**Micro sumo robot: product brief**

**Who and why**
- Schools, robot clubs and contest entrants want a ready-built micro sumo robot. It must find its opponent, get under it and push it out of a 385 mm ring, with no driver.
- About 200 a year. Mid-priced: cost matters, but performance in the ring sells it.

**Contest limits**
- Passes a 50 x 50 mm gauge and is no taller than 50 mm.
- At most 100 g, ready to run. Opponents weigh the same.
- Starts and stops on the referee's 38 kHz infrared remote. A stop must hold.

**Performance**
- At least 0.45 m/s on the ring.
- Pushes to the limit of its grip; the drive must never stall first.
- Front stays down under full acceleration.
- Can raise one end of a 100 g opponent.
- Sees an opponent across the ring, and notices the white border in time to stay in.
- Withstands a 20 N knock on its front edge, or square on the middle of its front.
- Runs a 90 s round at full drive power on one charge.

**Use and service**
- Indoors, on a dusty painted ring.
- Charge restored between rounds in under a minute, with the body left closed.
- Users load their own programs from a laptop over USB-C.
- Parts that wear can be changed with hand tools.

**Making it**
- We are a small contest-robot workshop.
- The budget covers simple jigs and small tools, not production moulds for housings.
- One person builds each robot by hand.

The designer's answer:

**What 50 mm and 100 g leave**

The gauge and the scales decide nearly everything. I aim for 49.6 mm over the widest points, because bent sheet and printed plastic both scatter. I also want to use almost all of the 100 g, since weight is grip. The hard cases are a 20 N knock on the front, a full-power start that tries to lift the nose, and a long shove with the wheels slipping.

Four driven wheels would put all the weight on rubber. But two 21 mm wheels in line take 42 mm of the length, which leaves 8 mm for a ramp and a border sensor that together need 20 mm. A second pair of gearmotors would also cost 16 g. I choose two wheels at the tail, with the axle 36.5 mm behind the front edge, and let that edge be the third support. Steering is by the difference in wheel speeds.

**Two drives across 49.6 mm**

The motors lie back to back on one axis. Each gearbox is 9.1 mm long and its outer face stands 20.7 mm from the centreline, so a can starts at 11.6 mm. A 12 mm can would cross the centreline. A 10 mm can with its 0.8 mm rear boss ends 0.8 mm short of it, and a 0.9 mm printed rib fits between the two motors' terminals.

A plain wheel outside the gearbox would make the robot 2 x (20.7 + 9.1) = 59.6 mm wide. The hub is therefore a cup that reaches back over the gearbox. Its 15.4 mm bore clears the gearbox's corners by 0.3 mm. The tyre's middle, at 18.45 mm, then lies between the output shaft's two bearings, so the short shaft carries little bending.

The gearing is 61:1 and gives 500 rpm at 12 V. On 21 mm tyres that is π x 0.021 x 500/60 = 0.55 m/s.

With 65% of 0.96 N on the tyres and a high friction of 1.4, the push is 0.87 N. That asks 0.87 x 10.5/2 = 4.6 N mm of each wheel. The motors are rated at 12 N mm and give 27 at the 0.2 A limit that I set in the bridges. Even with all of both robots' weight on the tyres, slipping takes about 14 N mm: above the rating, so a timed shove must show that the motors don't overheat, but well short of the limit. The tyres always let go first.

**Keeping the nose down**

My mass sum puts the centre of mass 12.8 mm ahead of the axle and 11.9 mm high. The edge lifts at 12.8/11.9 = 1.08 g, less the kick of rotors and wheels spinning up, which is still to be worked out. I estimate that the motors, which must also spin up their own rotors, can give 0.9 g; that needs a test.

The margin comes from 26 g of mild steel placed low and forward. A 4 mm plate (12 g) fills a pocket in the belly, and a 6 mm plate (14 g) lies on the deck. Two M2 screws clamp the 1.2 mm deck between them. I considered spending the upper 14 g on a steel roof. That would raise the steel by about 24 mm and the centre of mass by 24 x 14/98 = 3.4 mm, and the nose would lift at 0.84 g. A roof would also hide the remote's receiver. The top stays open.

**The ramp and the border sensor**

A shallow ramp lifts best, but the border sensor's board needs a pocket 4.8 mm high that starts 7.4 mm behind the edge. At 30° the blade's seat is only 3.9 mm high there and breaks into the pocket. At 40° it is 5.8 mm high and leaves a wall, so I take 40°.

The price is lift. At friction 1 the tyres push 0.62 N. With friction of 0.2 on the ramp, that raises 0.62/tan 51° = 0.50 N, which is one end of a 100 g opponent with nothing to spare.

The blade is 0.3 mm hard stainless 301, 11 mm deep. A 12 mm blade would touch the armour's face. Both long edges are ground at 20°, so a blunt blade can be turned round. The bevels face down; facing up, they would make the first part of the ramp 60°. Both edges can cut a hand. A push-on guard must cover them off the ring. Its shape is still to be worked out: it has to reach under an edge that lies on the floor, and grip the nose without being cut. A blade is fitted with its edge bare on a flat plate, so changing it takes cut-resistant gloves. Transfer tape holds the blade. A 20 N knock puts 15 N of shear on about 380 mm² of tape, or 0.04 MPa.

**Body, armour and motor clamp**

At 200 a year a moulded body is out, and aluminium has twice the density of PETG for weight that I want lower down. The chassis, motor cap and cell sled are printed in PETG with 30% fill; solid prints would use up the mass margin. The chassis prints underside down, and its screws' pilot holes are drilled afterwards.

The cans lie in a printed cradle. The cap lands on the housing ahead of the axle and bears on the cans' flats, while behind the axle it starts 0.3 mm clear. Its rear screws draw on that gap, so it clamps despite the scatter of two prints. Lips on the cap catch each gearbox's first plate, with 0.1 mm of play each way.

Bare gearboxes would leave the gears open to ring dust. A blank of 0.1 mm polyester film is therefore folded round each gearbox and over its face, with a notch for the cap's lip, and glued to the plates only. It leaves 0.2 mm to the hub. Tape would be quicker, but its gum would lie about 0.1 mm from the lowest gear's teeth.

The armour is one blank of 1 mm DC01 steel with two bends: a face and two sides. If the strip above the sensor windows, 10 mm tall, took the whole 20 N alone over 44.6 mm, it would see (20 x 44.6/4)/(10 x 1²/6) = 134 MPa, just under the steel's yield, which can be as low as 140. The sides rise to 34 mm as roll bars. Their lower tips reach under the hubs' outer rims, so with the wheels on, the armour lifts off leaning 8° forward.

The hubs are turned from 6061-T6. Each stops on the end of its shaft, which sets the overall width. The silicone tyres come from a small two-part mould, are stretched onto the hubs and are sanded true there.

**Sensing, power and leads**

Two bought infrared modules with 400 mm range stand on the upper ballast, 18 mm apart, looking straight ahead through windows. Both answer when the opponent is square ahead, and one when it is off to a side. The robot has to turn to search. One reflective sensor under the nose watches for the border.

The control board lies above the cell and the sensors at 25 mm, on two chassis posts and two cap posts. It boosts the cell to 12 V for the motors and 5 V for the logic. The USB-C port faces rearward. Its data lines need a surge clamp, because it is plugged by hand; the model doesn't show one yet. A small receiver board on top learns the remote's key; after a stop it disables both bridges until the power is cycled.

No lead crosses a moving joint. The sensor leads rise behind the armour's face to sockets at the board's front edge, and the motor leads rise at the tail to sockets at the rear.

The lithium-polymer cell holds 100 mAh. At the greatest draw of 1.9 A it lasts 0.1/1.9 h, about 3 minutes. It rides on a sled that slides out rearward after one screw and one plug, and 0.9 mm is left above it for swelling. A spare goes in while the first charges off the robot.

**Assembly**

The inserts go in first, then both ballast plates, the border sensor, the motors with their gearbox covers on, and the cap. The opponent sensors, board and plugs follow, then the armour. The wheels are built aside and pushed on until they stop. The blade is taped on with the robot standing on a flat plate, so that the edge touches all along. The loaded sled goes in last.

**Check against the brief**

- Size: met as drawn, 49.6 x 47 x 34 mm. With 0.4 mm in hand, every robot must go through the gauge.
- Mass: not shown yet. The sum gives about 99 g of the 100 with leads, coat and the gearbox covers' 0.1 g, partly on estimates. With about 1 g in hand, every robot must be weighed, and any excess taken off the ballast.
- Speed: met, 0.55 m/s at rated motor speed against 0.45, and 0.50 even at 4.6 of the 50 N mm stall torque.
- Push without stalling: met, about 14 N mm a wheel with both robots' weight on the tyres, against 27.
- Nose down: to be tested, 0.9 g estimated against 1.08 g less the kick. If the edge lifts, the program must ease the power in.
- Raising one end of an opponent: to be tested, with no margin at friction 1. Falling short calls for a slicker blade or grippier tyres.
- Seeing across the ring: to be tested. The range is 400 mm, but dark opponents reflect less.
- Staying in: missed from full speed. Braking leaves about half the weight on the tyres, so at friction 1 a stop from full speed takes 0.55²/(2 x 4.8) = 32 mm. The mass centre trails the border sensor by at most 36.5 - 12.8 - 7.4 = 16 mm and the border is 12.5 mm wide, so the robot tips off. The sensor gives no earlier warning, and nothing watches behind. With no opponent in sight, the program must keep to a slower speed, to be found on the ring, and back up only over ground just crossed. A full-speed charge stays open: capped at 0.45 m/s, it would stop in 21 of the 29 mm available, less the sensor's delay. The program needs that cap, proved on the ring.
- 20 N knocks: to be tested. The tape and the armour hold by calculation, the armour only just, and the blade's tip can still nick. Failure would call for a taller strip or a blunter bevel.
- 90 s round: met on the cell's rated capacity, about 3 minutes at the greatest draw.
- Charge restored in a minute: to be timed. Armour, cap and board stay on. The sled's screw bites into plastic and is undone at every change, so it needs a metal thread, which isn't in the model yet.
- Remote and holding stop: provided, to be tested.
- USB-C programming: port provided, loading from a laptop to be tried.
- Wear parts: met. The blade peels off, and the wheel comes off with one set screw.
- Cost: not costed. Parts, tools and one builder's hours must be priced for 200 a year.

Three more weak spots are mine. Fine dust can still creep to the gears through the 0.2 mm slit round the cap's lip, and past the film's inner edge if the blank is cut short, as it covers only 0.1 mm of the first plate. The blank needs a length gauge, and gears run on a dusty ring must be inspected before release. There are no encoders, so straight running must be tried on the ring. And the 10 mm motor can must be confirmed with a supplier before we buy.

The model below still lacks the blade guard, the USB port's surge clamp and the metal thread for the sled's screw, and the programs to search, attack and keep inside the border are unwritten. No robot is released without all of these.

design.py (build123d, millimetres) builds the pieces and their assembly, and ends with product, the parts list, where each made piece names the folder of its shop programs. Its other words: bodies: what moves as one, the first standing still; joins: how the copies of a body hold; joints: a tree, each at 0 in the pose drawn; couples: gears, screws, belts and cables; rolls: how it runs on the floor; cables: drawn only; order: each copy with the way it comes from, and how far; show: about six seconds of the product at work; along: threaded on before the wire is fixed; yearly: how many are made in a year; spec: the ratings, loads, sizes and flows of such a product; drives: what moves each axis; unit: two parts of one bought reducer or screw. Part 1 of 2:

FILE: design.py
"""Micro sumo robot: printed chassis, steel armour and blade, two 12 mm gearmotors, one LiPo cell.

The blade's edge lies on the floor at y = 0 and points to -y; +x is the robot's left.
"""
from math import acos, cos, degrees, hypot, pi, radians, sin, sqrt, tan

from build123d import *


WIDTH, LENGTH, HEIGHT = 49, 47, 34
SIDES = (1, -1)  # left, right
PLAY = 0.2  # round whatever sits in a printed pocket
LEAD_IN = 0.3

# Wheels
TYRE_D, TYRE_W, TYRE_R = 21, 9.1, 0.5
TYRE_BORE = 16  # as moulded; stretched 6 % on the hub's seat and trued to TYRE_D on a mandrel
AXLE_Y, AXLE_Z = LENGTH - TYRE_D / 2, TYRE_D / 2
HUB_X, HUB_W = 13.2, 11.6  # 49.6 over both hubs, inside the class's 50
RIM_D, RIM_W, RIM_R, SEAT_D = 17.8, 0.7, 0.3, 17
LAND_D = 17.4  # between tyre and outer rim: keeps the tyre off the set screw's key
CUP_D, CUP_DEPTH, CUP_R = 15.4, 7.9, 0.2  # clears the gearbox's corners
RELIEF_D, RELIEF_DEPTH = 4.6, 8.7  # clears the gearbox's bush
STOP_D, STOP_T = 2.5, 0.4  # the reamed bore ends at this shoulder, which stops on the shaft's end
HUB_CHAMFER = 0.15
SET_SCREW_AT, SET_SCREW_L = 10.2, 5  # ISO 4026 M1.6 with thread locker; its key passes beside the tyre

# Gearmotor, N20 pattern: face 12 x 10, two M1.6 holes 9 apart, 3 mm shaft with a flat
MOTOR_W, MOTOR_H, PLATE_T, PLATE_R = 12, 10, 0.8, 1
GEARBOX_X, GEARBOX_L, MID_PLATE_AT = 20.7, 9.1, 4.9
FACE_HOLE_D, FACE_HOLE_PITCH = 1.6, 9
POST_D, POST_AT = 1.6, (3.6, 3)
BUSH_D, BUSH_H = 4, 1
SHAFT_D, SHAFT_PLAY, SHAFT_FLAT, SHAFT_CHAMFER = 3, 0.03, 2.5, 0.1
SHAFT_L = HUB_X + HUB_W - STOP_T - GEARBOX_X  # cut to length
CAN_L, END_BOSS_D, END_BOSS_H = 10, 5, 0.8  # two lie back to back between the gearboxes, which leaves no room for cans of 12
TERMINAL_AT, TERMINAL = 4.2, (1.4, 1.4, 0.4)
MAGNET_BORE, ARMATURE_D, ARMATURE_L, SPINDLE_D = 7, 6.6, 6, 1
COMMUTATOR_D, CAN_END = 2, 0.8
MODULE, BACKLASH = 0.15, 0.03
MOTOR_TEETH, FIRST_TEETH, WHEEL_TEETH, PINION_TEETH = 11, 25, 27, 9  # 61:1
GEAR_CENTRES = MODULE * (WHEEL_TEETH + PINION_TEETH) / 2
PIN_A, PIN_B = -90, -30  # bearings of the two gear pins from the output shaft
PIN_D, JOURNAL_D, GEAR_PLAY, PINION_HOLE_D = 0.6, 0.9, 0.06, 1.9
# Each gear along its pin, back from the gearbox's face: wheel from, wheel to, pinion to
FIRST_GEAR, SECOND_GEAR, THIRD_GEAR = (8.25, 7.05, 5.75), (6.9, 5.8, 3.6), (4.85, 3.7, 0.85)
OUTPUT_GEAR = (3.4, 0.85)
COVER_T = 0.1  # film round each gearbox, against ring dust; leaves 0.2 to the hub

# Screws, all with a low cross-recessed head
M2, M2_PITCH, M2_CLEAR, PILOT_D = 2, 0.4, 2.3, 1.7
M16, M16_PITCH, M16_CLEAR, M16_PILOT_D = 1.6, 0.35, 2, 1.35  # on the motor cap and the cell's sled, in ISO 273 coarse holes
HEAD_D, HEAD_H, HEAD_R = 3.8, 0.7, 0.25  # of M2; those of M1.6 in proportion
SIDE_HEAD_H = 0.5  # wafer heads: 49.6 over them with the armour's coat, inside the class's 50
CROSS_L, CROSS_W, CROSS_DEPTH = 2.3, 0.5, 1
SIDE_SCREW_L, SCREW_L, LONG_SCREW_L, CAP_SCREW_L, SLED_SCREW_L = 3.5, 6, 10, 8, 4
PILOT_DEPTH = 5.6
SIDE_SCREW_Y, SIDE_SCREW_Z = 17.5, 3.8
INSERT_D, INSERT_L = 3, 2  # the standard hole of an M2 heat-set insert; its knurl is larger and melts in

# Blade, bevels downward, so that its upper face is one ramp from the floor
BLADE_W, BLADE_T, BEVEL, WEDGE = 11, 0.3, 20, 40
SEAT_DROP = BLADE_T / cos(radians(WEDGE))

# Chassis
BELLY_Z = 0.8
DECK_Z = 6
NOSE_Y, SHOULDER_Y, WELL_Y, TAIL_Y = 1.7, 10.7, 24.8, 46.5
BODY_W, HOUSING_W, TAIL_R, TAIL_CORNER_R, CORNER_R = 46, 24.4, 8.2, 1.2, 0.4
INSERT_PAD_W, INSERT_PAD_D = 46.4, 5  # round each insert the wall is as thick as it is long; the armour bears only here
HOUSING_FRONT, HOUSING_Z = 18.8, 14.3
CLAMP_GAP = 0.3  # the cap lands on the housing's front and on the cans; its rear screws draw on this gap
CRADLE_PLAY = 0.1
RIB_T = 0.9  # between the motors' facing terminals
BAY_X, BAY_Y, BAY_DEPTH = (4.5, 8.5), 44.9, 2  # the motor leads turn outboard here
LIFT = 8  # with the wheels on, the armour comes off this many degrees forward of upright
CHEEK_T, CHEEK_TAPER, BOSS_D = 1.8, (0.5, 4), 4.6  # the taper leads the armour on
CHANNEL_W, CHANNEL_END, HUMP_W = 7, 13.8, 9  # the line sensor's leads rise under a hump

# Ballast
BALLAST_L, BALLAST_W, BALLAST_R, BALLAST_Y, BALLAST_GAP = 42, 11.8, 1.3, 16, 0.5
BALLAST_T = 4
ROOF_Z = BELLY_Z + BALLAST_T
BALLAST_HOLES = 35.2
NOTCH_W, NOTCH_END, NOTCH_R = 9, 20.2, 0.6
NICK_R, NICKS_Y, SLOT_R = 1, (16.2, 18), 0.7  # clear the side screws' tips; the point between the two nicks is 0.4 shorter

# Upper ballast: on the deck, right behind the armour's face; the same two screws clamp the deck between both
UPPER_L, UPPER_FRONT, UPPER_T, UPPER_R = 41.6, 10.5, 6, 0.6
UPPER_GAP = 0.3  # to the chassis
UPPER_NOTCH = (8, 14.5)  # width and end, for the line sensor's leads
TONGUE_W, TONGUE_END = 8, 20.5  # takes the line sensor's screw
UPPER_TOP = DECK_Z + UPPER_T

# Line sensor board, parts downward
LINE_W, LINE_L, LINE_Y = 7.6, 12.4, 13.8
LINE_T = 1.6
LINE_SCREW_Y, LINE_PADS_Y, LINE_PITCH, LINE_PAD_HOLE = 18.1, 8.9, 2.54, 0.8
BOARD_HOLE_D = 2.2

# Opponent sensors: on the upper ballast, backs against the motor housing, both looking straight ahead
SENSOR_W, SENSOR_L, SENSOR_H, SENSOR_R = 13, 8, 6, 0.5
SENSOR_X, SENSOR_Y = 9, HOUSING_FRONT - CRADLE_PLAY - SENSOR_L / 2
LENS_D, LENS_PITCH, LENS_DEPTH, LENS_DOME = 4.6, 7.2, 1.5, 1.2

# Motor cap with the cell's tray
CAP_T = 3.2
CAP_SCREW_X, CAP_SCREWS_Y = 10.4, (21.8, 44.55)  # beside the cell
PEG_AT, PEG_D, PEG_H = (5, 27), 3, 1.2  # locate the cap
LIP_W, LIP_T, LIP_CHAMFER = 5, 1.6, 0.7  # hooks over each gearbox's first plate, inside the hub
GAP_Y, GAP_L, GAP_R = 40.9, 3.4, 1.5  # the motor leads rise at each side; the front corner is rounded, where the cap bends
TRAY_WALL, TRAY_FRONT = 1, 20.5
TRAY_END = 36  # behind the walls the cap is free to bend as its rear screws close the gap, and the cell's leads leave
TRAY_Z = HOUSING_Z + CAP_T

# Cell on its sled, whose door shuts the tray; one screw holds it
CELL_W, CELL_L, CELL_T, CELL_R, CELL_FRONT = 15, 22, 6, 1.5, 19.1  # 601520 pouch, 2 longer with its protection board
SLED_T, DOOR_W, DOOR_T, GRIP_T = 0.6, 17, 1, 1.6
TAB_T = 0.8  # behind the door, under the screw's head
TOE = (4.4, 1, 3)  # stands ahead of the cell, between the opponent sensors, and draws it out
PAD_W, PAD_H, PAD_T, PAD_R, PAD_SQUEEZE = 11, 4, 1, 1, 0.3  # on the door
CELL_Z = TRAY_Z + SLED_T
DOOR_Y = CELL_FRONT + CELL_L + PAD_T - PAD_SQUEEZE
SLED_SCREW = (0, CAP_SCREWS_Y[1])

# Control board
BOARD_W, BOARD_FRONT, BOARD_REAR, BOARD_R = 45.6, 14, 40, 1
BOARD_Z, BOARD_T = 25, 1.2  # leaves the cell 0.9 to swell, and 0.5 under the sockets' solder joints
BOARD_TOP = BOARD_Z + BOARD_T
FRONT_POST, REAR_POST = (20.3, 19.9), (10, 27)
BOARD_HOLES = [(s * x, y) for x, y in (FRONT_POST, REAR_POST) for s in SIDES]
INPUT_PITCH, INPUT_Y = 6.9, 17.2  # five JST SH sockets under the front edge, mouths forward
MOTOR_SOCKET = (17.5, 36.7)  # JST SH, under the rear edge, mouths rearward
SH_PITCH, SH_MOUTH, SH_AXIS = 1, 2.6, 1.5  # the mouth from the socket's middle, and from the board
CELL_SOCKET, PH_PITCH, PH_MOUTH, PH_AXIS = (19, 32.5), 2, 6.25, 2.4  # JST PH, in the open on top
SH_PLUG, PH_PLUG = (2, 2.8), (3.8, 4.5)  # width beyond the outer leads, and thickness
PLUG_L = 2  # a plug is drawn only where it stands out of its socket
USB_OVERHANG = 1.2  # past the rear edge, so that a USB-C plug's body of 12.35 x 6.5 stays behind the right motor's plug
DIP_AT, TRIMMER_AT, LED_AT = (-11, 21.9), (11, 21.9), (0, 19.9)

# Start module on its header
HEADER_AT, HEADER_PITCH, HEADER_PINS, HEADER_H = (-10, 35.5), 2, 4, 2
HEADER_PIN, HEADER_HOLE, HEADER_TAIL = 0.5, 0.8, 1.8
START_W, START_L, START_T, START_AT = 14, 10.5, 0.8, (-4.8, 35.3)
RECEIVER_AT = (-3, 33.3)

# Armour: a face and two sides, open on top, so that its steel lies forward and the controls and plugs are free
SHEET, BEND_R = 1, 1
ARMOUR_W = 48.6
SKIRT_FRONT, SKIRT_Z, SKIRT_END = 11, 1, 28.2
ARMOUR_GAP = 0.4  # to the deck and the cheeks, for the brake's scatter and the coat
ARMOUR_HOLE_D = 2.6  # likewise
FACE_TOP_Z = 28  # hides the board
RAIL_Y, ARMOUR_REAR = (17, 27), 35  # the sides rise to two roll bars, then fall to the board's level ahead of the cell's plug
ARCH_R, ARMOUR_R = 11.2, 0.5
EYE_W, EYE_H, WINDOW_R = 13, 6, 2
BEND_OUT = BEND_R + SHEET
FACE_W = ARMOUR_W - 2 * BEND_OUT  # the flat between the bends
FACE_Y, FACE_FOOT_Z = SKIRT_FRONT - BEND_OUT, DECK_Z + ARMOUR_GAP
ON_FLOOR = (Align.CENTER, Align.CENTER, Align.MIN)
HANGING = (Align.CENTER, Align.CENTER, Align.MAX)


def polar(r, angle):
    return r * cos(radians(angle)), r * sin(radians(angle))


def pair(x, y):
    return [(s * x, y) for s in SIDES]


def corners_at(sketch, points):
    return [v for v in sketch.vertices() if any(hypot(v.X - x, v.Y - y) < 1e-3 for x, y in points)]


def seat_z(y):
    """Height of the blade's seat."""
    return y * tan(radians(WEDGE)) - SEAT_DROP


def seat_y(z):
    return (z + SEAT_DROP) / tan(radians(WEDGE))


SENSOR_SCREWS = pair(SENSOR_X, SENSOR_Y)
UPPER_THREADS = [*SENSOR_SCREWS, (0, LINE_SCREW_Y)]
PLATE_X = GEARBOX_X - GEARBOX_L  # where can and gearbox meet
BAY = [*pair(BAY_X[0], BAY_Y), *pair(-BAY_X[1], AXLE_Y + MOTOR_W / 2)]
HUMP_END = FACE_Y + SHEET + PLAY
CAP_SCREWS = [at for y in CAP_SCREWS_Y for at in pair(CAP_SCREW_X, y)]
CAP_PEGS = pair(*PEG_AT)
BALLAST_SCREWS = pair(BALLAST_HOLES / 2, BALLAST_Y)
HEADER_HOLES = [(HEADER_AT[0], HEADER_AT[1] + HEADER_PITCH * (k - (HEADER_PINS - 1) / 2)) for k in range(HEADER_PINS)]


def make_chassis():
    side_x, clamp_z = BODY_W / 2, HOUSING_Z - CLAMP_GAP
    cheek_x, cheek_y = side_x - CHEEK_T, FACE_Y + SHEET + ARMOUR_GAP
    with BuildPart() as chassis:
        # Side profile: wedge, deck, motor housing and rounded tail
        with BuildSketch(Plane.YZ) as side:
            Polygon((NOSE_Y, BELLY_Z), (TAIL_Y, BELLY_Z), (TAIL_Y, clamp_z), (AXLE_Y, clamp_z), (AXLE_Y, HOUSING_Z), (HOUSING_FRONT, HOUSING_Z),
                    (HOUSING_FRONT, DECK_Z), (seat_y(DECK_Z), DECK_Z), (NOSE_Y, seat_z(NOSE_Y)), align=None)
            fillet(corners_at(side, [(TAIL_Y, BELLY_Z)]), TAIL_R)
        extrude(amount=WIDTH / 2, both=True)
        # The wedge runs on in the middle, over the line sensor's leads
        with BuildSketch(Plane.YZ):
            Polygon((seat_y(DECK_Z), DECK_Z), (HUMP_END, DECK_Z), (HUMP_END, seat_z(HUMP_END)), align=None)
        extrude(amount=HUMP_W / 2, both=True)
        # Plan: wide nose, body between the armour's skirts, housing between the wheels
        half = [(WIDTH / 2, NOSE_Y), (WIDTH / 2, SHOULDER_Y), (side_x, SHOULDER_Y), (side_x, WELL_Y), (HOUSING_W / 2, WELL_Y), (HOUSING_W / 2, TAIL_Y)]
        with BuildSketch() as plan:
            Polygon(*half, *[(-x, y) for x, y in reversed(half)], align=None)
            fillet(corners_at(plan, pair(*half[-1])), TAIL_CORNER_R)
            fillet(corners_at(plan, [at for k in (0, 1, 3, 4) for at in pair(*half[k])]), CORNER_R)
        extrude(amount=HEIGHT, mode=Mode.INTERSECT)
        # Cheeks back up the armour's face and carry the board's front posts
        with BuildSketch(Plane.XY.offset(DECK_Z)) as cheeks:
            Polygon((cheek_x, cheek_y), (side_x - BEND_R / 2, cheek_y), (side_x, cheek_y + BEND_R / 2), (side_x, WELL_Y), (cheek_x, WELL_Y), align=None)
            fillet(corners_at(cheeks, [half[3]]), CORNER_R)
            with Locations(FRONT_POST):
                Circle(BOSS_D / 2)
                Rectangle(CHEEK_T, BOSS_D, align=(Align.MIN, Align.CENTER))
            mirror(about=Plane.YZ)
        extrude(amount=BOARD_Z - DECK_Z)
        with BuildSketch(Plane.XZ):
            Polygon((side_x, BOARD_Z), (side_x - CHEEK_TAPER[0], BOARD_Z), (side_x, BOARD_Z - CHEEK_TAPER[1]), align=None)
            mirror(about=Plane.YZ)
        extrude(amount=-WELL_Y, mode=Mode.SUBTRACT)
        # The shoulders lean forward, the way that the armour comes off
        with BuildSketch(*[Plane.YZ.offset(s * (side_x + SHEET)) for s in SIDES]):
            Polygon((SHOULDER_Y, BELLY_Z), (SHOULDER_Y, DECK_Z), (SHOULDER_Y - (DECK_Z - BELLY_Z) * tan(radians(LIFT)), DECK_Z), align=None)
        extrude(amount=SHEET, both=True, mode=Mode.SUBTRACT)
        # Room for the upper ballast's tongue
        with Locations((0, HOUSING_FRONT, DECK_Z)):
            Box(TONGUE_W + 2 * UPPER_GAP, 2 * (TONGUE_END + UPPER_GAP - HOUSING_FRONT), HOUSING_Z, align=ON_FLOOR, mode=Mode.SUBTRACT)
        # Pegs for the motor cap
        with Locations(*[(x, y, HOUSING_Z) for x, y in CAP_PEGS]):
            Cylinder(PEG_D / 2, PEG_H, align=ON_FLOOR)
        chamfer(chassis.edges(Select.LAST).group_by(Axis.Z)[-1], LEAD_IN)
        # A cradle for each can either side of the rib, with a lead-in, and a recess for each gearbox's first plate
        with BuildSketch(*[Plane.YZ.offset(s * (HOUSING_W + RIB_T) / 2) for s in SIDES]):
            with Locations((AXLE_Y, AXLE_Z)):
                Circle(MOTOR_W / 2 + CRADLE_PLAY)
                Rectangle(MOTOR_W + 2 * CRADLE_PLAY, MOTOR_H, align=(Align.CENTER, Align.MIN))
            with Locations((AXLE_Y, HOUSING_Z)):
                Trapezoid(MOTOR_W + 2 * (CRADLE_PLAY + CLAMP_GAP + LEAD_IN), CLAMP_GAP + LEAD_IN, 45, rotation=180, align=(Align.CENTER, Align.MIN))
            with Locations((AXLE_Y, AXLE_Z - MOTOR_H / 2)):
                Rectangle(MOTOR_W, MOTOR_H, align=(Align.CENTER, Align.MAX), mode=Mode.SUBTRACT)
        extrude(amount=HOUSING_W / 2, both=True, mode=Mode.SUBTRACT)
        with Locations(*[(x, y, AXLE_Z - MOTOR_H / 2 - PLAY) for x, y in pair(PLATE_X - CRADLE_PLAY + PLATE_T, AXLE_Y)]):
            Box(2 * PLATE_T, MOTOR_W + 2 * CRADLE_PLAY, 2 * MOTOR_H, align=ON_FLOOR, mode=Mode.SUBTRACT)
        # Bay in the rear wall for the motor leads
        with BuildSketch(Plane.XY.offset(HOUSING_Z)):
            Polygon(*BAY, align=None)
        extrude(amount=-BAY_DEPTH, mode=Mode.SUBTRACT)
        # One pocket for the ballast and the line sensor
        with BuildSketch() as pocket:
            with Locations((0, BALLAST_Y)):
                RectangleRounded(BALLAST_L + 2 * BALLAST_GAP, BALLAST_W + 2 * BALLAST_GAP, BALLAST_R + BALLAST_GAP)
            with Locations((0, LINE_Y)):
                Rectangle(LINE_W + 2 * PLAY, LINE_L + 2 * PLAY)
            fillet(corners_at(pocket, pair(LINE_W / 2 + PLAY, BALLAST_Y - BALLAST_W / 2 - BALLAST_GAP)), CORNER_R)
        extrude(amount=ROOF_Z, mode=Mode.SUBTRACT)
        # The line sensor's leads climb under the hump and rise through the deck
        pocket_y = LINE_Y - LINE_L / 2 - PLAY
        climb_z = ROOF_Z + seat_z(CHANNEL_END) - seat_z(pocket_y)
        with BuildSketch(Plane.YZ):
            Polygon((pocket_y, ROOF_Z), (CHANNEL_END, ROOF_Z), (CHANNEL_END, climb_z), align=None)
        extrude(amount=CHANNEL_W / 2, both=True, mode=Mode.SUBTRACT)
        # Bosses of the inserts swell out of both faces of the wall, and each hole has a lead-in
        outside, inside = (INSERT_PAD_W - BODY_W) / 2, BALLAST_L / 2 + BALLAST_GAP - (INSERT_PAD_W / 2 - INSERT_L)
        for s in SIDES:
            with Locations(Location((s * INSERT_PAD_W / 2, SIDE_SCREW_Y, SIDE_SCREW_Z), (0, s * 90, 0))):
                Cone(INSERT_PAD_D / 2 + outside, INSERT_PAD_D / 2, outside, align=HANGING)
                with Locations((0, 0, -INSERT_L)):
                    Cone(INSERT_PAD_D / 2 - inside, INSERT_PAD_D / 2, inside, align=ON_FLOOR)
                Cylinder(INSERT_D / 2, INSERT_L + NICK_R, align=HANGING, mode=Mode.SUBTRACT)
                Cone(INSERT_D / 2, INSERT_D / 2 + PLAY, PLAY, align=HANGING, mode=Mode.SUBTRACT)
        # Screw holes
        with Locations(*[(x, y, DECK_Z) for x, y in [*BALLAST_SCREWS, (0, LINE_SCREW_Y)]]):
            Cylinder(M2_CLEAR / 2, DECK_Z, align=HANGING, mode=Mode.SUBTRACT)
        for mouth, d in chassis_pilots():
            with Locations(mouth):
                CounterSinkHole(d / 2, d / 2 + LEAD_IN, PILOT_DEPTH, 90)
    return chassis.part


def chassis_pilots():
    """Mouth and diameter of each pilot hole for a thread-forming screw."""
    return [*[(Pos(x, y, BOARD_Z), PILOT_D) for x, y in pair(*FRONT_POST)],
            *[(Pos(x, y, HOUSING_Z - CLAMP_GAP * (y > AXLE_Y)), M16_PILOT_D) for x, y in CAP_SCREWS]]


def cap_pilots():
    return [*[(Pos(x, y, BOARD_Z - HOUSING_Z), PILOT_D) for x, y in pair(*REAR_POST)], (Pos(*SLED_SCREW, CAP_T), M16_PILOT_D)]


def make_motor_cap():
    """A saddle that clamps both cans and hooks over the gearboxes; its top is the cell's tray, whose walls and posts carry the board. Underside on z = 0."""
    room_w = CELL_W + 2 * PLAY
    tray_w, tray_h, top = room_w + 2 * TRAY_WALL, BOARD_Z - TRAY_Z, Plane.XY.offset(CAP_T)
    saddle, lip_x = AXLE_Z + MOTOR_H / 2 - HOUSING_Z, PLATE_X + PLATE_T + CRADLE_PLAY
    from_front = (Align.CENTER, Align.MIN)
    with BuildPart() as cap:
        with BuildSketch() as plan:
            with Locations((0, HOUSING_FRONT)):
                RectangleRounded(HOUSING_W, TAIL_Y - HOUSING_FRONT, TAIL_CORNER_R, align=from_front)
            with Locations(*pair(HOUSING_W / 2, GAP_Y)):
                Rectangle(HOUSING_W - tray_w, GAP_L, mode=Mode.SUBTRACT)
            fillet(corners_at(plan, pair(tray_w / 2, GAP_Y - GAP_L / 2)), GAP_R)
        extrude(amount=CAP_T)
        # A bar across it ends in the two lips
        with BuildSketch(Plane.YZ) as bar:
            with Locations((AXLE_Y, 0)):
                Rectangle(LIP_W, CAP_T, align=from_front)
            chamfer(bar.vertices().group_by(Axis.Y)[-1], LIP_CHAMFER)
        extrude(amount=lip_x + LIP_T, both=True)
        # The saddle's roof bears on the cans' flats; its ends are the lips, with a lead-in
        with BuildSketch(Plane.XZ.offset(-AXLE_Y)):
            Polygon(*pair(lip_x + PLAY, 0)[::-1], (lip_x, PLAY), *pair(lip_x, saddle), (-lip_x, PLAY), align=None)
        extrude(amount=MOTOR_W / 2 + CRADLE_PLAY, both=True, mode=Mode.SUBTRACT)
        # Bay for the motor leads, either side of the boss of the sled's screw
        with BuildSketch():
            Polygon(*BAY, align=None)
            with Locations(SLED_SCREW):
                Circle(TAIL_Y - SLED_SCREW[1], mode=Mode.SUBTRACT)
        extrude(amount=saddle, mode=Mode.SUBTRACT)
        # Tray and posts
        with BuildSketch(top):
            with Locations((0, TRAY_FRONT)):
                Rectangle(tray_w, TRAY_END - TRAY_FRONT, align=from_front)
            with Locations(*pair(*REAR_POST)):
                RectangleRounded(HOUSING_W - 2 * REAR_POST[0], BOSS_D, TAIL_CORNER_R)
            with Locations((0, TRAY_FRONT)):
                Rectangle(room_w, TRAY_END - TRAY_FRONT, align=from_front, mode=Mode.SUBTRACT)
        extrude(amount=tray_h)
        # Holes
        with Locations(*[(x, y, CAP_T) for x, y in CAP_SCREWS]):
            Hole(M16_CLEAR / 2, CAP_T)
        with Locations(*CAP_PEGS):
            Cylinder(PEG_D / 2 + PLAY, PEG_H + PLAY, align=ON_FLOOR, mode=Mode.SUBTRACT)
        for mouth, d in cap_pilots():
            with Locations(mouth):
                CounterSinkHole(d / 2, d / 2 + LEAD_IN, PILOT_DEPTH, 90)
    return cap.part


def make_cell_sled():
    """Carries the cell into the tray between its toe and its door; two grips stand out behind the door. Underside on z = 0."""
    from_front, door_h = (Align.CENTER, Align.MIN), BOARD_Z - TRAY_Z
    with BuildPart() as sled:
        with BuildSketch() as floor:
            with Locations((0, CELL_FRONT)):
                Rectangle(CELL_W, TAIL_Y - CELL_FRONT, align=from_front)
            chamfer(floor.vertices().group_by(Axis.Y)[0], TRAY_WALL)
            # Shoulders stop on the ends of the tray's walls
            with Locations((0, TRAY_END)):
                Rectangle(DOOR_W, DOOR_Y - TRAY_END, align=from_front)
        extrude(amount=SLED_T)
        with Locations((0, CELL_FRONT, 0)):
            Box(*TOE, align=(Align.CENTER, Align.MAX, Align.MIN))
        with BuildSketch() as door:
            with Locations((0, DOOR_Y)):
                Rectangle(DOOR_W, DOOR_T, align=from_front)
            with Locations(*pair((DOOR_W - GRIP_T) / 2, DOOR_Y)):
                Rectangle(GRIP_T, TAIL_Y - DOOR_Y, align=from_front)
            fillet(corners_at(door, pair(DOOR_W / 2, TAIL_Y)), CORNER_R)
        extrude(amount=door_h)
        with Locations((0, DOOR_Y, 0)):
            Box(DOOR_W - 2 * GRIP_T, TAIL_Y - DOOR_Y, TAB_T, align=(*from_front, Align.MIN))
        with Locations((*SLED_SCREW, TAB_T)):
            Hole(M16_CLEAR / 2, TAB_T)
    return sled.part


def armour_side():
    """The flat of a side, in y and z: skirt, wheel arch and screw hole."""
    tip_z = AXLE_Z - sqrt(ARCH_R**2 - (AXLE_Y - SKIRT_END)**2)
    arch_z = AXLE_Z + sqrt(ARCH_R**2 - (AXLE_Y - ARMOUR_REAR)**2)
    foot = [(SKIRT_FRONT, SKIRT_Z), (SKIRT_END, SKIRT_Z), (SKIRT_END, tip_z), (ARMOUR_REAR, arch_z)]
    top = [(ARMOUR_REAR, BOARD_TOP), (RAIL_Y[1], HEIGHT), (RAIL_Y[0], HEIGHT)]
    with BuildSketch() as side:
        Polygon(*foot, *top, (SKIRT_FRONT, FACE_TOP_Z), align=None)
        with Locations((AXLE_Y, AXLE_Z)):
            Circle(ARCH_R, mode=Mode.SUBTRACT)
        fillet(corners_at(side, foot), ARMOUR_R)
        fillet(corners_at(side, top), WINDOW_R)
        with Locations((SIDE_SCREW_Y, SIDE_SCREW_Z)):
            Circle(ARMOUR_HOLE_D / 2, mode=Mode.SUBTRACT)
    return side.sketch


def armour_face():
    """The flat of the face, in x and z, with a window for each opponent sensor and a notch over the hump."""
    with BuildSketch() as face:
        with Locations((0, FACE_FOOT_Z)):
            Rectangle(FACE_W, FACE_TOP_Z - FACE_FOOT_Z, align=(Align.CENTER, Align.MIN))
            RectangleRounded(HUMP_W + 2 * (ARMOUR_GAP + ARMOUR_R), 2 * (seat_z(HUMP_END) - DECK_Z), ARMOUR_R, mode=Mode.SUBTRACT)
        with Locations(*pair(SENSOR_X, UPPER_TOP + SENSOR_H / 2)):
            RectangleRounded(EYE_W, EYE_H, WINDOW_R, mode=Mode.SUBTRACT)
    return face.sketch


def make_armour():
    side, face = armour_side(), armour_face()
    with BuildPart() as armour:
        with BuildSketch(Plane.XZ.offset(-FACE_Y)):
            add(face)
        extrude(amount=-SHEET)
        # Two bends, each a sweep of the face's edge
        for s in SIDES:
            with BuildSketch(Plane.YZ.offset(s * FACE_W / 2)):
                with Locations((FACE_Y, FACE_FOOT_Z)):
                    Rectangle(SHEET, FACE_TOP_Z - FACE_FOOT_Z, align=Align.MIN)
            revolve(axis=Axis((s * FACE_W / 2, SKIRT_FRONT, 0), (0, 0, s)), revolution_arc=90)
        with BuildSketch(*[Plane.YZ.offset(s * (ARMOUR_W - SHEET) / 2) for s in SIDES]):
            add(side)
        extrude(amount=SHEET / 2, both=True)
    return armour.part


def make_blade():
    """Ground along both long edges, so that it can be turned round. The working edge is the x axis; the bevels are on +z."""
    land = BLADE_T / tan(radians(BEVEL))
    with BuildPart() as blade:
        with BuildSketch(Plane.YZ):
            Polygon((0, 0), (BLADE_W, 0), (BLADE_W - land, BLADE_T), (land, BLADE_T), align=None)
        extrude(amount=WIDTH / 2, both=True)
    return blade.part


def ballast_outline():
    end, front = BALLAST_L / 2, BALLAST_Y - BALLAST_W / 2
    with BuildSketch() as outline:
        with Locations((0, BALLAST_Y)):
            RectangleRounded(BALLAST_L, BALLAST_W, BALLAST_R)
        with Locations((0, NOTCH_END)):
            Rectangle(NOTCH_W, BALLAST_W, align=(Align.CENTER, Align.MAX), mode=Mode.SUBTRACT)
        fillet(corners_at(outline, pair(NOTCH_W / 2, NOTCH_END) + pair(NOTCH_W / 2, front)), NOTCH_R)
        with Locations(*[(-end, y) for y in NICKS_Y]):
            Circle(NICK_R, mode=Mode.SUBTRACT)
        with Locations((end, sum(NICKS_Y) / 2)):
            SlotCenterToCenter(NICKS_Y[1] - NICKS_Y[0], 2 * SLOT_R, rotation=90, mode=Mode.SUBTRACT)
    return outline.sketch


def make_ballast():
    outline = ballast_outline()
    with BuildPart() as ballast:
        extrude(outline, amount=BALLAST_T)
        with Locations(*BALLAST_SCREWS):
            Hole(M2 / 2)  # tapped M2
    return ballast.part


def upper_ballast_outline():
    from_front = (Align.CENTER, Align.MIN)
    with BuildSketch() as outline:
        with Locations((0, UPPER_FRONT)):
            Rectangle(UPPER_L, HOUSING_FRONT - UPPER_GAP - UPPER_FRONT, align=from_front)
            Rectangle(TONGUE_W, TONGUE_END - UPPER_FRONT, align=from_front)
            Rectangle(UPPER_NOTCH[0], UPPER_NOTCH[1] - UPPER_FRONT, align=from_front, mode=Mode.SUBTRACT)
        with Locations(*pair(*FRONT_POST)):
            Circle(BOSS_D / 2 + UPPER_GAP, mode=Mode.SUBTRACT)
        fillet(outline.vertices(), UPPER_R)
    return outline.sketch


def make_upper_ballast():
    outline = upper_ballast_outline()
    with BuildPart() as ballast:
        extrude(outline, amount=UPPER_T)
        with Locations(*BALLAST_SCREWS):
            Hole(M2_CLEAR / 2)
        with Locations(*UPPER_THREADS):
            Hole(M2 / 2)  # tapped M2
    return ballast.part


def make_hub():
    """A cup that reaches over the gearbox; its mouth is on z = 0."""
    rim, seat, land, cup, bore, c = RIM_D / 2, SEAT_D / 2, LAND_D / 2, CUP_D / 2, SHAFT_D / 2, HUB_CHAMFER
    seat_end, stop_z = RIM_W + TYRE_W, HUB_W - STOP_T
    with BuildPart() as hub:
        with BuildSketch(Plane.XZ) as section:
            Polygon((cup + c, 0), (rim, 0), (rim, RIM_W), (seat, RIM_W), (seat, seat_end), (land, seat_end), (land, HUB_W - RIM_W),
                    (rim, HUB_W - RIM_W), (rim, HUB_W), (STOP_D / 2, HUB_W), (STOP_D / 2, stop_z), (bore, stop_z), (bore, RELIEF_DEPTH + c),
                    (bore + c, RELIEF_DEPTH), (RELIEF_D / 2, RELIEF_DEPTH), (RELIEF_D / 2, CUP_DEPTH), (cup, CUP_DEPTH), (cup, c), align=None)
            fillet(corners_at(section, [(rim, 0), (rim, HUB_W)]), RIM_R)
            fillet(corners_at(section, [(cup, CUP_DEPTH)]), CUP_R)
        revolve(axis=Axis.Z)
        with BuildSketch(Plane.YZ):
            with Locations((0, SET_SCREW_AT)):
                Circle(M16 / 2)  # tapped M1.6
        extrude(amount=rim, mode=Mode.SUBTRACT)
    return hub.part


def make_tyre():
    with BuildPart() as tyre:
        with BuildSketch():
            Circle(TYRE_D / 2)
            Circle(TYRE_BORE / 2, mode=Mode.SUBTRACT)
        extrude(amount=TYRE_W)
        fillet(tyre.edges().filter_by(GeomType.CIRCLE).group_by(SortBy.RADIUS)[-1], TYRE_R)
    return tyre.part


def make_line_sensor():
    """Its parts stand on +z; in the robot it is turned over about y."""
    with BuildPart() as board:
        with BuildSketch():
            with Locations((0, LINE_Y)):
                Rectangle(LINE_W, LINE_L)
        extrude(amount=LINE_T)
        with Locations((0, LINE_SCREW_Y)):
            Hole(BOARD_HOLE_D / 2)
        with Locations((0, LINE_PADS_Y)), GridLocations(LINE_PITCH, 0, 3, 1):
            Hole(LINE_PAD_HOLE / 2)
    return board.part


def make_control_board():
    with BuildPart() as board:
        with BuildSketch():
            with Locations((0, (BOARD_FRONT + BOARD_REAR) / 2)):
                RectangleRounded(BOARD_W, BOARD_REAR - BOARD_FRONT, BOARD_R)
        extrude(amount=BOARD_T)
        with Locations(*BOARD_HOLES):
            Hole(BOARD_HOLE_D / 2)
        with Locations(*HEADER_HOLES):
            Hole(HEADER_HOLE / 2)
    return board.part


def make_start_module():
    with BuildPart() as board:
        with BuildSketch():
            with Locations(START_AT):
                RectangleRounded(START_W, START_L, BOARD_R)
        extrude(amount=START_T)
        with Locations(*HEADER_HOLES):
            Hole(HEADER_HOLE / 2)
    return board.part


def make_cell_pad():
    with BuildPart() as pad:
        with BuildSketch():
            RectangleRounded(PAD_W, PAD_H, PAD_R)
        extrude(amount=PAD_T)
    return pad.part


def make_gear_cover():
    """Film folded round a gearbox and over its face, with a notch for the motor cap's lip. It has the gearmotor's axes."""
    length = GEARBOX_X - HOUSING_W / 2 - CRADLE_PLAY
    notch_end = PLATE_X + PLATE_T + CRADLE_PLAY + LIP_T + PLAY - GEARBOX_X
    with BuildPart() as cover:
        with BuildSketch(Plane.XY.offset(COVER_T)):
            RectangleRounded(MOTOR_W + 2 * COVER_T, MOTOR_H + 2 * COVER_T, PLATE_R + COVER_T)
        extrude(amount=-length - COVER_T)
        with BuildSketch():
            RectangleRounded(MOTOR_W, MOTOR_H, PLATE_R)
        extrude(amount=-length, mode=Mode.SUBTRACT)
        Cylinder(BUSH_D / 2 + PLAY, BUSH_H, align=ON_FLOOR, mode=Mode.SUBTRACT)
        with Locations((0, MOTOR_H / 2, -length)):
            Box(LIP_W + 2 * PLAY, 4 * COVER_T, length + notch_end, align=ON_FLOOR, mode=Mode.SUBTRACT)
    return cover.part


# Bought parts. The gearmotor's have z along the shaft from the gearbox's face, and y upward.

def gear_outline(teeth, tooth_at):
    """Involute teeth of 20 degrees; one of them points to the bearing tooth_at."""
    pitch_r = MODULE * teeth / 2
    base_r, root_r, tip_r = pitch_r * cos(radians(20)), pitch_r - 1.25 * MODULE, pitch_r + MODULE

    def involute(r):
        pressure = acos(min(base_r / r, 1))
        return tan(pressure) - pressure

    half_tooth = (pi * MODULE / 2 - BACKLASH) / (2 * pitch_r) + involute(pitch_r)
    flank = [(r, degrees(half_tooth - involute(r))) for r in (root_r, pitch_r, tip_r)]
    tooth = [(r, -a) for r, a in flank] + flank[::-1]
    return [polar(r, tooth_at + 360 * k / teeth + a) for k in range(teeth) for r, a in tooth]


def gap_at(bearing, teeth):
    """The tooth's bearing that puts a gap at this bearing."""
    return bearing + 180 / teeth


AT_A, AT_B = polar(GEAR_CENTRES, PIN_A), polar(GEAR_CENTRES, PIN_B)
A_TO_B = (PIN_A + PIN_B) / 2 + 90


def make_compound_gear(teeth, span, driven_from, drives_to):
    with BuildPart() as gear:
        with BuildSketch(Plane.XY.offset(-span[0])):
            Polygon(*gear_outline(teeth, gap_at(driven_from, teeth)), align=None)
        extrude(amount=span[0] - span[1])
        with BuildSketch(Plane.XY.offset(-span[1])):
            Polygon(*gear_outline(PINION_TEETH, drives_to), align=None)
        extrude(amount=span[1] - span[2])
        Cylinder((PIN_D + GEAR_PLAY) / 2, GEARBOX_L, align=HANGING, mode=Mode.SUBTRACT)
    return gear.part


def make_first_gear():
    return make_compound_gear(FIRST_TEETH, FIRST_GEAR, PIN_A + 180, A_TO_B)


def make_second_gear():
    return make_compound_gear(WHEEL_TEETH, SECOND_GEAR, A_TO_B + 180, A_TO_B + 180)


def make_third_gear():
    return make_compound_gear(WHEEL_TEETH, THIRD_GEAR, A_TO_B, PIN_A + 180)


def make_output_shaft():
    with BuildPart() as shaft:
        with BuildSketch(Plane.XY.offset(-OUTPUT_GEAR[0])):
            Polygon(*gear_outline(WHEEL_TEETH, gap_at(PIN_A, WHEEL_TEETH)), align=None)
        extrude(amount=OUTPUT_GEAR[0] - OUTPUT_GEAR[1])
        with Locations((0, 0, -OUTPUT_GEAR[1])):
            Cylinder((SHAFT_D - SHAFT_PLAY) / 2, SHAFT_L + OUTPUT_GEAR[1], align=ON_FLOOR)
            Cylinder(JOURNAL_D / 2, MID_PLATE_AT + PLATE_T - OUTPUT_GEAR[1], align=HANGING)
        chamfer(shaft.edges().sort_by(Axis.Z)[-1], SHAFT_CHAMFER)
        with Locations((SHAFT_FLAT - SHAFT_D / 2, 0, BUSH_H + PLAY)):
            Box(SHAFT_D, SHAFT_D, SHAFT_L, align=(Align.MIN, Align.CENTER, Align.MIN), mode=Mode.SUBTRACT)
    return shaft.part


def make_gearbox_frame():
    with BuildPart() as frame:
        with BuildSketch(*[Plane.XY.offset(-z) for z in (PLATE_T, MID_PLATE_AT + PLATE_T, GEARBOX_L)]):
            RectangleRounded(MOTOR_W, MOTOR_H, PLATE_R)
        extrude(amount=PLATE_T)
        Cylinder(BUSH_D / 2, BUSH_H, align=ON_FLOOR)
        with Locations(*[(s * POST_AT[0], s * POST_AT[1]) for s in SIDES]):
            Cylinder(POST_D / 2, GEARBOX_L, align=HANGING)
        # Bushes of the output shaft, and the ways of the second gear's pinion and the motor's spindle through the plates
        with Locations((0, 0, BUSH_H)):
            Cylinder((SHAFT_D + SHAFT_PLAY) / 2, BUSH_H + PLATE_T, align=HANGING, mode=Mode.SUBTRACT)
        Cylinder((JOURNAL_D + GEAR_PLAY) / 2, MID_PLATE_AT + PLATE_T, align=HANGING, mode=Mode.SUBTRACT)
        with Locations((*AT_B, -MID_PLATE_AT), (0, 0, PLATE_T - GEARBOX_L)):
            Cylinder(PINION_HOLE_D / 2, PLATE_T, align=HANGING, mode=Mode.SUBTRACT)
        with Locations(*pair(FACE_HOLE_PITCH / 2, 0)):
            Cylinder(FACE_HOLE_D / 2, PLATE_T, align=HANGING, mode=Mode.SUBTRACT)
        # Gear pins, and the spacers either side of the second gear
        with Locations(AT_A, AT_B):
            Cylinder(PIN_D / 2, GEARBOX_L, align=HANGING)
        with Locations(AT_B):
            Cylinder(JOURNAL_D / 2, SECOND_GEAR[2] - GEAR_PLAY, align=HANGING)
        with Locations((*AT_B, -GEARBOX_L)):
            Cylinder(JOURNAL_D / 2, GEARBOX_L - SECOND_GEAR[0] - GEAR_PLAY, align=ON_FLOOR)
    return frame.part


def make_motor_can():
    """Can, magnets and end cap."""
    with BuildPart() as can:
        with BuildSketch(Plane.XY.offset(-GEARBOX_L)):
            Circle(MOTOR_W / 2)
            Rectangle(MOTOR_W, MOTOR_H, mode=Mode.INTERSECT)
        extrude(amount=-CAN_L)
        with Locations((0, 0, -GEARBOX_L - CAN_L)):
            Cylinder(END_BOSS_D / 2, END_BOSS_H, align=HANGING)
            with Locations(*pair(TERMINAL_AT, 0)):
                Box(*TERMINAL, align=HANGING)
        with Locations((0, 0, -GEARBOX_L - CAN_END)):
            Cylinder(MAGNET_BORE / 2, CAN_L - 2 * CAN_END, align=HANGING, mode=Mode.SUBTRACT)
        with Locations((0, 0, -GEARBOX_L)):
            Cylinder((SPINDLE_D + GEAR_PLAY) / 2, CAN_L + END_BOSS_H, align=HANGING, mode=Mode.SUBTRACT)
    return can.part


def make_motor_rotor():
    """Pinion, spindle, three-pole armature and commutator."""
    inside = GEARBOX_L + CAN_END + GEAR_PLAY
    with BuildPart() as rotor:
        with BuildSketch(Plane.XY.offset(-FIRST_GEAR[0])):
            Polygon(*gear_outline(MOTOR_TEETH, PIN_A), align=None)
        extrude(amount=FIRST_GEAR[0] - FIRST_GEAR[1])
        with Locations((0, 0, -FIRST_GEAR[0])):
            Cylinder(SPINDLE_D / 2, GEARBOX_L + CAN_L + END_BOSS_H / 2 - FIRST_GEAR[0], align=HANGING)
        with Locations((0, 0, -inside)):
            Cylinder(COMMUTATOR_D / 2, CAN_L - 2 * (CAN_END + GEAR_PLAY), align=HANGING)
        with BuildSketch(Plane.XY.offset(-inside - CAN_END)):
            Circle(ARMATURE_D / 2)
            with PolarLocations(ARMATURE_D / 2, 3):
                Rectangle(ARMATURE_D / 2, CAN_END, mode=Mode.SUBTRACT)
        extrude(amount=-ARMATURE_L)
    return rotor.part


def make_opponent_sensor():
    """Emitter and receiver look to -y either side of the screw hole; the leads leave the +x end."""
    with BuildPart() as sensor:
        with BuildSketch():
            RectangleRounded(SENSOR_W, SENSOR_L, SENSOR_R)
        extrude(amount=SENSOR_H / 2, both=True)
        Hole(BOARD_HOLE_D / 2)
        for x, y in pair(LENS_PITCH / 2, -SENSOR_L / 2):
            with BuildSketch():
                with BuildLine():
                    Polyline((x, y + LENS_DEPTH - LENS_DOME), (x, y), (x + LENS_D / 2, y), (x + LENS_D / 2, y + LENS_DEPTH))
                    TangentArc((x, y + LENS_DEPTH - LENS_DOME), (x + LENS_D / 2, y + LENS_DEPTH), tangent=(1, 0))
                make_face()
            revolve(axis=Axis((x, y, 0), (0, 1, 0)), mode=Mode.SUBTRACT)
    return sensor.part


def make_cell():
    with BuildPart() as cell:
        with BuildSketch(Plane.XZ):
            with Locations((0, CELL_T / 2)):
                RectangleRounded(CELL_W, CELL_T, CELL_R)
        extrude(amount=CELL_L / 2, both=True)
    return cell.part


def make_header():
    with BuildPart() as header:
        Box(HEADER_PITCH, HEADER_PINS * HEADER_PITCH, HEADER_H, align=ON_FLOOR)
        with Locations((0, 0, HEADER_H / 2)), GridLocations(0, HEADER_PITCH, 1, HEADER_PINS):
            Box(HEADER_PIN, HEADER_PIN, HEADER_H + 2 * HEADER_TAIL)
    return header.part


def make_plug(ways, pitch, size):
    """Its leads enter at the top."""
    with BuildPart() as plug:
        Box((ways - 1) * pitch + size[0], size[1], PLUG_L, align=ON_FLOOR)
    return plug.part


def make_screw(length, d=M2, head=HEAD_H):
    size = d / M2
    head_h, cross_l, cross_w, floor = size * head, size * CROSS_L, size * CROSS_W, size * (head - CROSS_DEPTH)
    with BuildPart() as screw:
        Cylinder(size * HEAD_D / 2, head_h, align=ON_FLOOR)
        fillet(screw.edges().sort_by(Axis.Z)[-1], size * HEAD_R)
        Cylinder(d / 2, length, align=HANGING)
        chamfer(screw.edges().sort_by(Axis.Z)[0], size * M2_PITCH / 2)
        with BuildSketch(Plane.XZ.rotated((0, 0, 45)), Plane.XZ.rotated((0, 0, -45))):
            Polygon((-cross_l / 2, head_h), (-cross_w, floor), (cross_w, floor), (cross_l / 2, head_h), align=None)
        extrude(amount=cross_w / 2, both=True, mode=Mode.SUBTRACT)
    return screw.part


def make_set_screw():
    key, depth, point = 0.7, 1.5, 0.2  # ISO 4026 M1.6
    with BuildPart() as screw:
        Cylinder(M16 / 2, SET_SCREW_L, align=HANGING)
        chamfer(screw.edges().sort_by(Axis.Z)[0], point)
        with BuildSketch():
            RegularPolygon(key / 2, 6, major_radius=False)
        extrude(amount=-depth, mode=Mode.SUBTRACT)
    return screw.part


def make_insert():
    with BuildPart() as insert:
        Cylinder(INSERT_D / 2, INSERT_L, align=HANGING)
        Hole(M2 / 2)
    return insert.part

# The right drive is the left one turned half round. Its wheel stands 13 teeth on, so both set screws face the rear.
MOTORS = [Plane((s * GEARBOX_X, AXLE_Y, AXLE_Z), x_dir=(0, s, 0), z_dir=(s, 0, 0)).location for s in SIDES]
SHAFTS = [motor * Rot(0, 0, teeth * 360 / WHEEL_TEETH) for motor, teeth in zip(MOTORS, (0, 13))]
HUBS = [shaft * Pos(0, 0, HUB_X - GEARBOX_X) for shaft in SHAFTS]
# The right sensor lies on its back, so both have their leads outboard.
SENSORS = [Location((*at, UPPER_TOP + SENSOR_H / 2), (0, turn, 0)) for at, turn in zip(SENSOR_SCREWS, (0, 180))]
# Mouths of the board's sockets, z outward: the inputs of the left, line and right sensors, both motors, the cell
INPUTS = [Plane((k * INPUT_PITCH, INPUT_Y - SH_MOUTH, BOARD_Z - SH_AXIS), x_dir=(1, 0, 0), z_dir=(0, -1, 0)) for k in (1, 0, -1)]
OUTPUTS = [Plane((x, y + SH_MOUTH, BOARD_Z - SH_AXIS), x_dir=(1, 0, 0), z_dir=(0, 1, 0)) for x, y in pair(*MOTOR_SOCKET)]
INLET = Plane((CELL_SOCKET[0], CELL_SOCKET[1] + PH_MOUTH, BOARD_TOP + PH_AXIS), x_dir=(1, 0, 0), z_dir=(0, 1, 0))

if __name__ == "__main__":
    hub, tyre, set_screw, insert, sensor = make_hub(), make_tyre(), make_set_screw(), make_insert(), make_opponent_sensor()
    can, rotor, gearbox, shaft = make_motor_can(), make_motor_rotor(), make_gearbox_frame(), make_output_shaft()
    first_gear, second_gear, third_gear = make_first_gear(), make_second_gear(), make_third_gear()
    gear_cover = make_gear_cover()
    screw, long_screw = make_screw(SCREW_L), make_screw(LONG_SCREW_L)
    side_screw, cap_screw = make_screw(SIDE_SCREW_L, head=SIDE_HEAD_H), make_screw(CAP_SCREW_L, M16)
    sensor_plug, motor_plug = make_plug(3, SH_PITCH, SH_PLUG), make_plug(2, SH_PITCH, SH_PLUG)
    assembly = Compound(children=[
        Location() * make_chassis(),  # Chassis-1
        Location((0, 0, HOUSING_Z)) * make_motor_cap(),  # Motor cap-1
        Location((0, 0, TRAY_Z)) * make_cell_sled(),  # Cell sled-1
        Location() * make_armour(),  # Armour-1
        Location((0, 0, 0), (WEDGE, 180, 0)) * make_blade(),  # Blade-1
        Location((0, 0, BELLY_Z)) * make_ballast(),  # Ballast-1
        Location((0, 0, DECK_Z)) * make_upper_ballast(),  # Upper ballast-1
        Location((0, 0, ROOF_Z), (0, 180, 0)) * make_line_sensor(),  # Line sensor-1
        Location((0, 0, BOARD_Z)) * make_control_board(),  # Control board-1
        Location((*HEADER_AT, BOARD_TOP)) * make_header(),  # Header-1
        Location((0, 0, BOARD_TOP + HEADER_H)) * make_start_module(),  # Start module-1
        Location((0, CELL_FRONT + CELL_L / 2, CELL_Z)) * make_cell(),  # Cell-1
        Location((0, DOOR_Y, CELL_Z + CELL_T / 2), (90, 0, 0)) * make_cell_pad(),  # Cell pad-1
        INLET.location * make_plug(2, PH_PITCH, PH_PLUG),  # Cell plug-1
        *[at.location * sensor_plug for at in INPUTS],  # Sensor plug
        *[at.location * motor_plug for at in OUTPUTS],  # Motor plug
        *[at * sensor for at in SENSORS],  # Opponent sensor
        *[at * can for at in MOTORS],  # Motor can
        *[at * rotor for at in MOTORS],  # Motor rotor
        *[at * gearbox for at in MOTORS],  # Gearbox frame
        *[at * gear_cover for at in MOTORS],  # Gear cover
        *[at * Pos(AT_A) * first_gear for at in MOTORS],  # First gear
        *[at * Pos(AT_B) * second_gear for at in MOTORS],  # Second gear
        *[at * Pos(AT_A) * third_gear for at in MOTORS],  # Third gear
        *[at * shaft for at in SHAFTS],  # Output shaft
        *[at * hub for at in HUBS],  # Hub
        *[at * Pos(0, 0, RIM_W) * tyre for at in HUBS],  # Tyre
        *[at * Location((SHAFT_FLAT - SHAFT_D / 2 + SET_SCREW_L, 0, SET_SCREW_AT), (0, 90, 0)) * set_screw for at in HUBS],  # Set screw
        *[Location((s * INSERT_PAD_W / 2, SIDE_SCREW_Y, SIDE_SCREW_Z), (0, s * 90, 0)) * insert for s in SIDES],  # Insert
        *[Location((s * ARMOUR_W / 2, SIDE_SCREW_Y, SIDE_SCREW_Z), (0, s * 90, 0)) * side_screw for s in SIDES],  # Side screw
        *[Location((*at, UPPER_TOP)) * long_screw for at in BALLAST_SCREWS],  # Ballast screw
        *[Location((*at, UPPER_TOP + SENSOR_H)) * long_screw for at in SENSOR_SCREWS],  # Sensor screw
        *[Location((*at, TRAY_Z)) * cap_screw for at in CAP_SCREWS],  # Cap screw
        Location((*SLED_SCREW, TRAY_Z + TAB_T)) * make_screw(SLED_SCREW_L, M16),  # Sled screw-1
        Location((0, LINE_SCREW_Y, ROOF_Z - LINE_T), (180, 0, 0)) * screw,  # Line sensor screw-1
        *[Location((*at, BOARD_TOP)) * screw for at in BOARD_HOLES],  # Screw
    ])

GEARMOTOR = "DC gear motor, 12 mm short can, spur gearbox 61:1, 12 V 500 rpm, 0.35 A stalled, D shaft 3 cut to length"
STAGE = WHEEL_TEETH / PINION_TEETH
DRIVES = (("left", 1, 1), ("right", 2, -1))  # name, number of its copies, side
# From the wheel back to the rotor: joint, piece, its pin, and its turns for one turn of the gear before
TRAIN = [("wheel", "Output shaft", (0, 0), 1), ("third gear", "Third gear", AT_A, -STAGE), ("second gear", "Second gear", AT_B, -STAGE),
         ("first gear", "First gear", AT_A, -STAGE), ("rotor", "Motor rotor", (0, 0), -FIRST_TEETH / MOTOR_TEETH)]


def screw_entry(kind, length, pitch, d=M2):
    return {"bought": f"{kind} M{d}x{length}, low cross-recessed head", "material": "steel", "finish": "blackened steel",
            "threads": [{"male": True, "d": d, "pitch": pitch, "from": [0, 0, 0], "to": [0, 0, -length]}]}


def plug_entry(name):
    return {"bought": f"plug {name}, crimped to its leads", "material": "PA6", "finish": "white plastic"}


def motor_part(finish, grams):
    return {"bought": GEARMOTOR, "material": finish, "finish": finish, "grams": grams}


def put(way, travel, *copies):
    return {"put": list(copies), "from": list(way), "travel": travel}


def copies(piece, *numbers):
    return [f"{piece}-{n}" for n in numbers or (1, 2)]


UP, DOWN, BACK, FORWARD = (0, 0, 1), (0, 0, -1), (0, 1, 0), (0, -1, 0)
SIGNAL_D, MOTOR_LEAD_D, CELL_LEAD_D = 0.6, 0.8, 0.9  # 30, 28 and 26 AWG
SENSOR_WIRES = ((-1, "black"), (0, "red"), (1, "yellow"))  # place in the plug: ground, 5 V, signal
POWER_WIRES = ((-0.5, "red"), (0.5, "black"))
TERMINAL_X, TERMINAL_Z = 1.05, AXLE_Z + TERMINAL[1] / 2

# The leads' ways on the left side, as (point, direction); the bends have three diameters' radius
MOTOR_WAYS = {
    "red": [((TERMINAL_X, AXLE_Y - TERMINAL_AT, TERMINAL_Z), (0, 0.5, 1)), ((TERMINAL_X, 35.6, 14.4), (0, 0.9, 0.3)), ((TERMINAL_X, 40.3, 15), (0.2, 0.9, 0)),
            ((3.3, 42.8, 14.9), (0.9, 0.3, -0.1)), ((8.1, 41.5, 14.8), (0.9, -0.5, 0.2)), ((10.7, 40.6, 17.4), (0.3, 0.1, 0.9)),
            ((11.1, 42.2, 20.2), (0.1, 0.8, 0.6)), ((12.6, 44.3, 21.6), (0.9, 0.5, 0.4)), ((15.8, 44, 23), (1, -0.8, 0.4))],
    "black": [((TERMINAL_X, AXLE_Y + TERMINAL_AT, TERMINAL_Z), (0, 1, 1)), ((1.2, 42.3, 12.7), (0.4, 0.9, 0.8)),
              ((3.3, 43.9, 14), (0.9, 0.2, 0.2)), ((8.2, 42.2, 14.2), (1, -0.5, 0.2)), ((11, 41.5, 16.8), (0.3, 0.1, 1)),
              ((11.5, 43.4, 19.6), (0.2, 1, 0.5)), ((13.6, 45.7, 21), (1, 0.3, 0.5)), ((17, 44.5, 22.7), (0.8, -1, 0.5))]}
CELL_WAYS = {"red": [((CELL_W / 2, 39.4, 22.5), (1, 0, 0.2)), ((10.4, 41, 23.3), (0.7, 1.1, 0.3)), ((16.8, 43.7, 27.6), (1, -0.9, 0.9))],
             "black": [((CELL_W / 2, 40.4, 22), (1, 0, 0.2)), ((12.2, 42.1, 22.9), (1.1, 0.5, 0.7)), ((18.8, 43.7, 27.7), (0.9, -0.8, 0.6))]}
# A sensor's three leads run side by side, and rise behind the armour's face: (point, direction, step from one lead to the next)
ABREAST = (SH_PITCH, 0, 0)
LINE_WAY = [((0, LINE_PADS_Y, ROOF_Z), (0, 0.8, 1), (LINE_PITCH, 0, 0)), ((0, 10.9, 7.5), (0, 0.6, 1), (2.4, 0, 0)), ((0, 12, 13.1), (0, -0.1, 1), ABREAST),
            ((0, 10.4, 21.3), UP, ABREAST), ((0, 11.2, 23), (0, 1.2, 1), ABREAST)]
OPPONENT_WAY = [((SENSOR_X + SENSOR_W / 2, SENSOR_Y, UPPER_TOP + SENSOR_H / 2), (1, 0, 0), (0, 0.7, 0)), ((18.4, 14.2, 17), (0.3, -0.3, 1), (0, 0.7, 0)),
                ((16.3, 12.3, 20.4), (-0.9, -0.5, 0.2), (-0.5, 0.8, 0.4)), ((10.5, 10.7, 19.1), (-1.2, -0.2, 0.1), (0, 0, 0.7)),
                ((7.5, 10.4, 21.3), (-0.4, 0, 1), ABREAST), ((7, 11.2, 23), (-0.2, 1.2, 1), ABREAST)]


def lead(d, colour, way, socket, along, side=1):
    """A wire on the frame: along its way, mirrored for the right side, and into its place in the plug."""
    through = [[(side * x, y, z) for x, y, z in step] for step in way]
    through.append([socket.from_local_coords((along, 0, PLUG_L)), -socket.z_dir])
    return {"d": d, "finish": f"{colour} plastic", "through": [["frame", list(at), list(toward)] for at, toward in through]}


def sensor_leads(way, socket, side=1):
    return [lead(SIGNAL_D, colour, [(Vector(at) + side * k * Vector(step), toward) for at, toward, step in way], socket, k * SH_PITCH, side)
            for k, colour in SENSOR_WIRES]


def power_leads(d, ways, socket, pitch, side=1):
    return [lead(d, colour, ways[colour], socket, side * k * pitch, side) for k, colour in POWER_WIRES]


product = {
    "name": "Micro sumo robot",
    "yearly": 200,
    "pieces": {
        "Chassis": {"folder": "chassis", "material": "PETG", "finish": "#383c49 plastic"},
        "Motor cap": {"folder": "motor_cap", "material": "PETG", "finish": "#383c49 plastic"},
        "Cell sled": {"folder": "cell_sled", "material": "PETG", "finish": "#383c49 plastic"},
        "Armour": {"folder": "armour", "material": "steel DC01", "finish": "#1d1d24 paint"},
        "Blade": {"folder": "blade", "material": "stainless spring steel 301", "finish": "stainless steel"},
        "Ballast": {"folder": "ballast", "material": "mild steel S235", "finish": "#1d1d24 paint"},
        "Upper ballast": {"folder": "upper_ballast", "material": "mild steel S235", "finish": "#1d1d24 paint"},
        "Hub": {"folder": "hub", "material": "aluminium 6061-T6", "finish": "aluminium"},
        "Tyre": {"folder": "tyre", "material": "silicone", "finish": "black rubber"},
        "Cell pad": {"folder": "cell_pad", "material": "foam", "finish": "black foam"},
        "Gear cover": {"folder": "gear_cover", "material": "PET", "finish": "black plastic"},
        "Line sensor": {"folder": "line_sensor", "material": "FR4", "finish": "#a02634 plastic"},
        "Control board": {"folder": "control_board", "material": "FR4", "finish": "#a02634 plastic"},
        "Start module": {"folder": "start_module", "material": "FR4", "finish": "#a02634 plastic"},
        "Motor can": motor_part("steel", 3.4),
        "Motor rotor": motor_part("copper", 1.4),
        "Gearbox frame": motor_part("brass", 2.4),
        "First gear": motor_part("steel", 0.1),
        "Second gear": motor_part("steel", 0.1),
        "Third gear": motor_part("steel", 0.15),
        "Output shaft": motor_part("steel", 0.55),
        "Opponent sensor": {"bought": "digital infrared distance sensor module, 5 V 15 mA, 400 mm", "material": "ABS", "finish": "black plastic", "grams": 1.5},
        "Cell": {"bought": "LiPo cell 601520, 3.7 V 100 mAh 25C, with protection board and thermistor", "finish": "aluminium", "grams": 3.6},
        "Cell plug": plug_entry("JST PHR-2"),
        "Sensor plug": plug_entry("JST SHR-03V-S"),
        "Motor plug": plug_entry("JST SHR-02V-S"),
        "Header": {"bought": "pin header 1x4, 2 mm pitch", "material": "brass", "finish": "black plastic", "grams": 0.1},
        "Insert": {"bought": f"INSERT M2x{INSERT_L}"},
        "Set screw": {"bought": f"ISO4026 M{M16}x{SET_SCREW_L}", "finish": "blackened steel"},
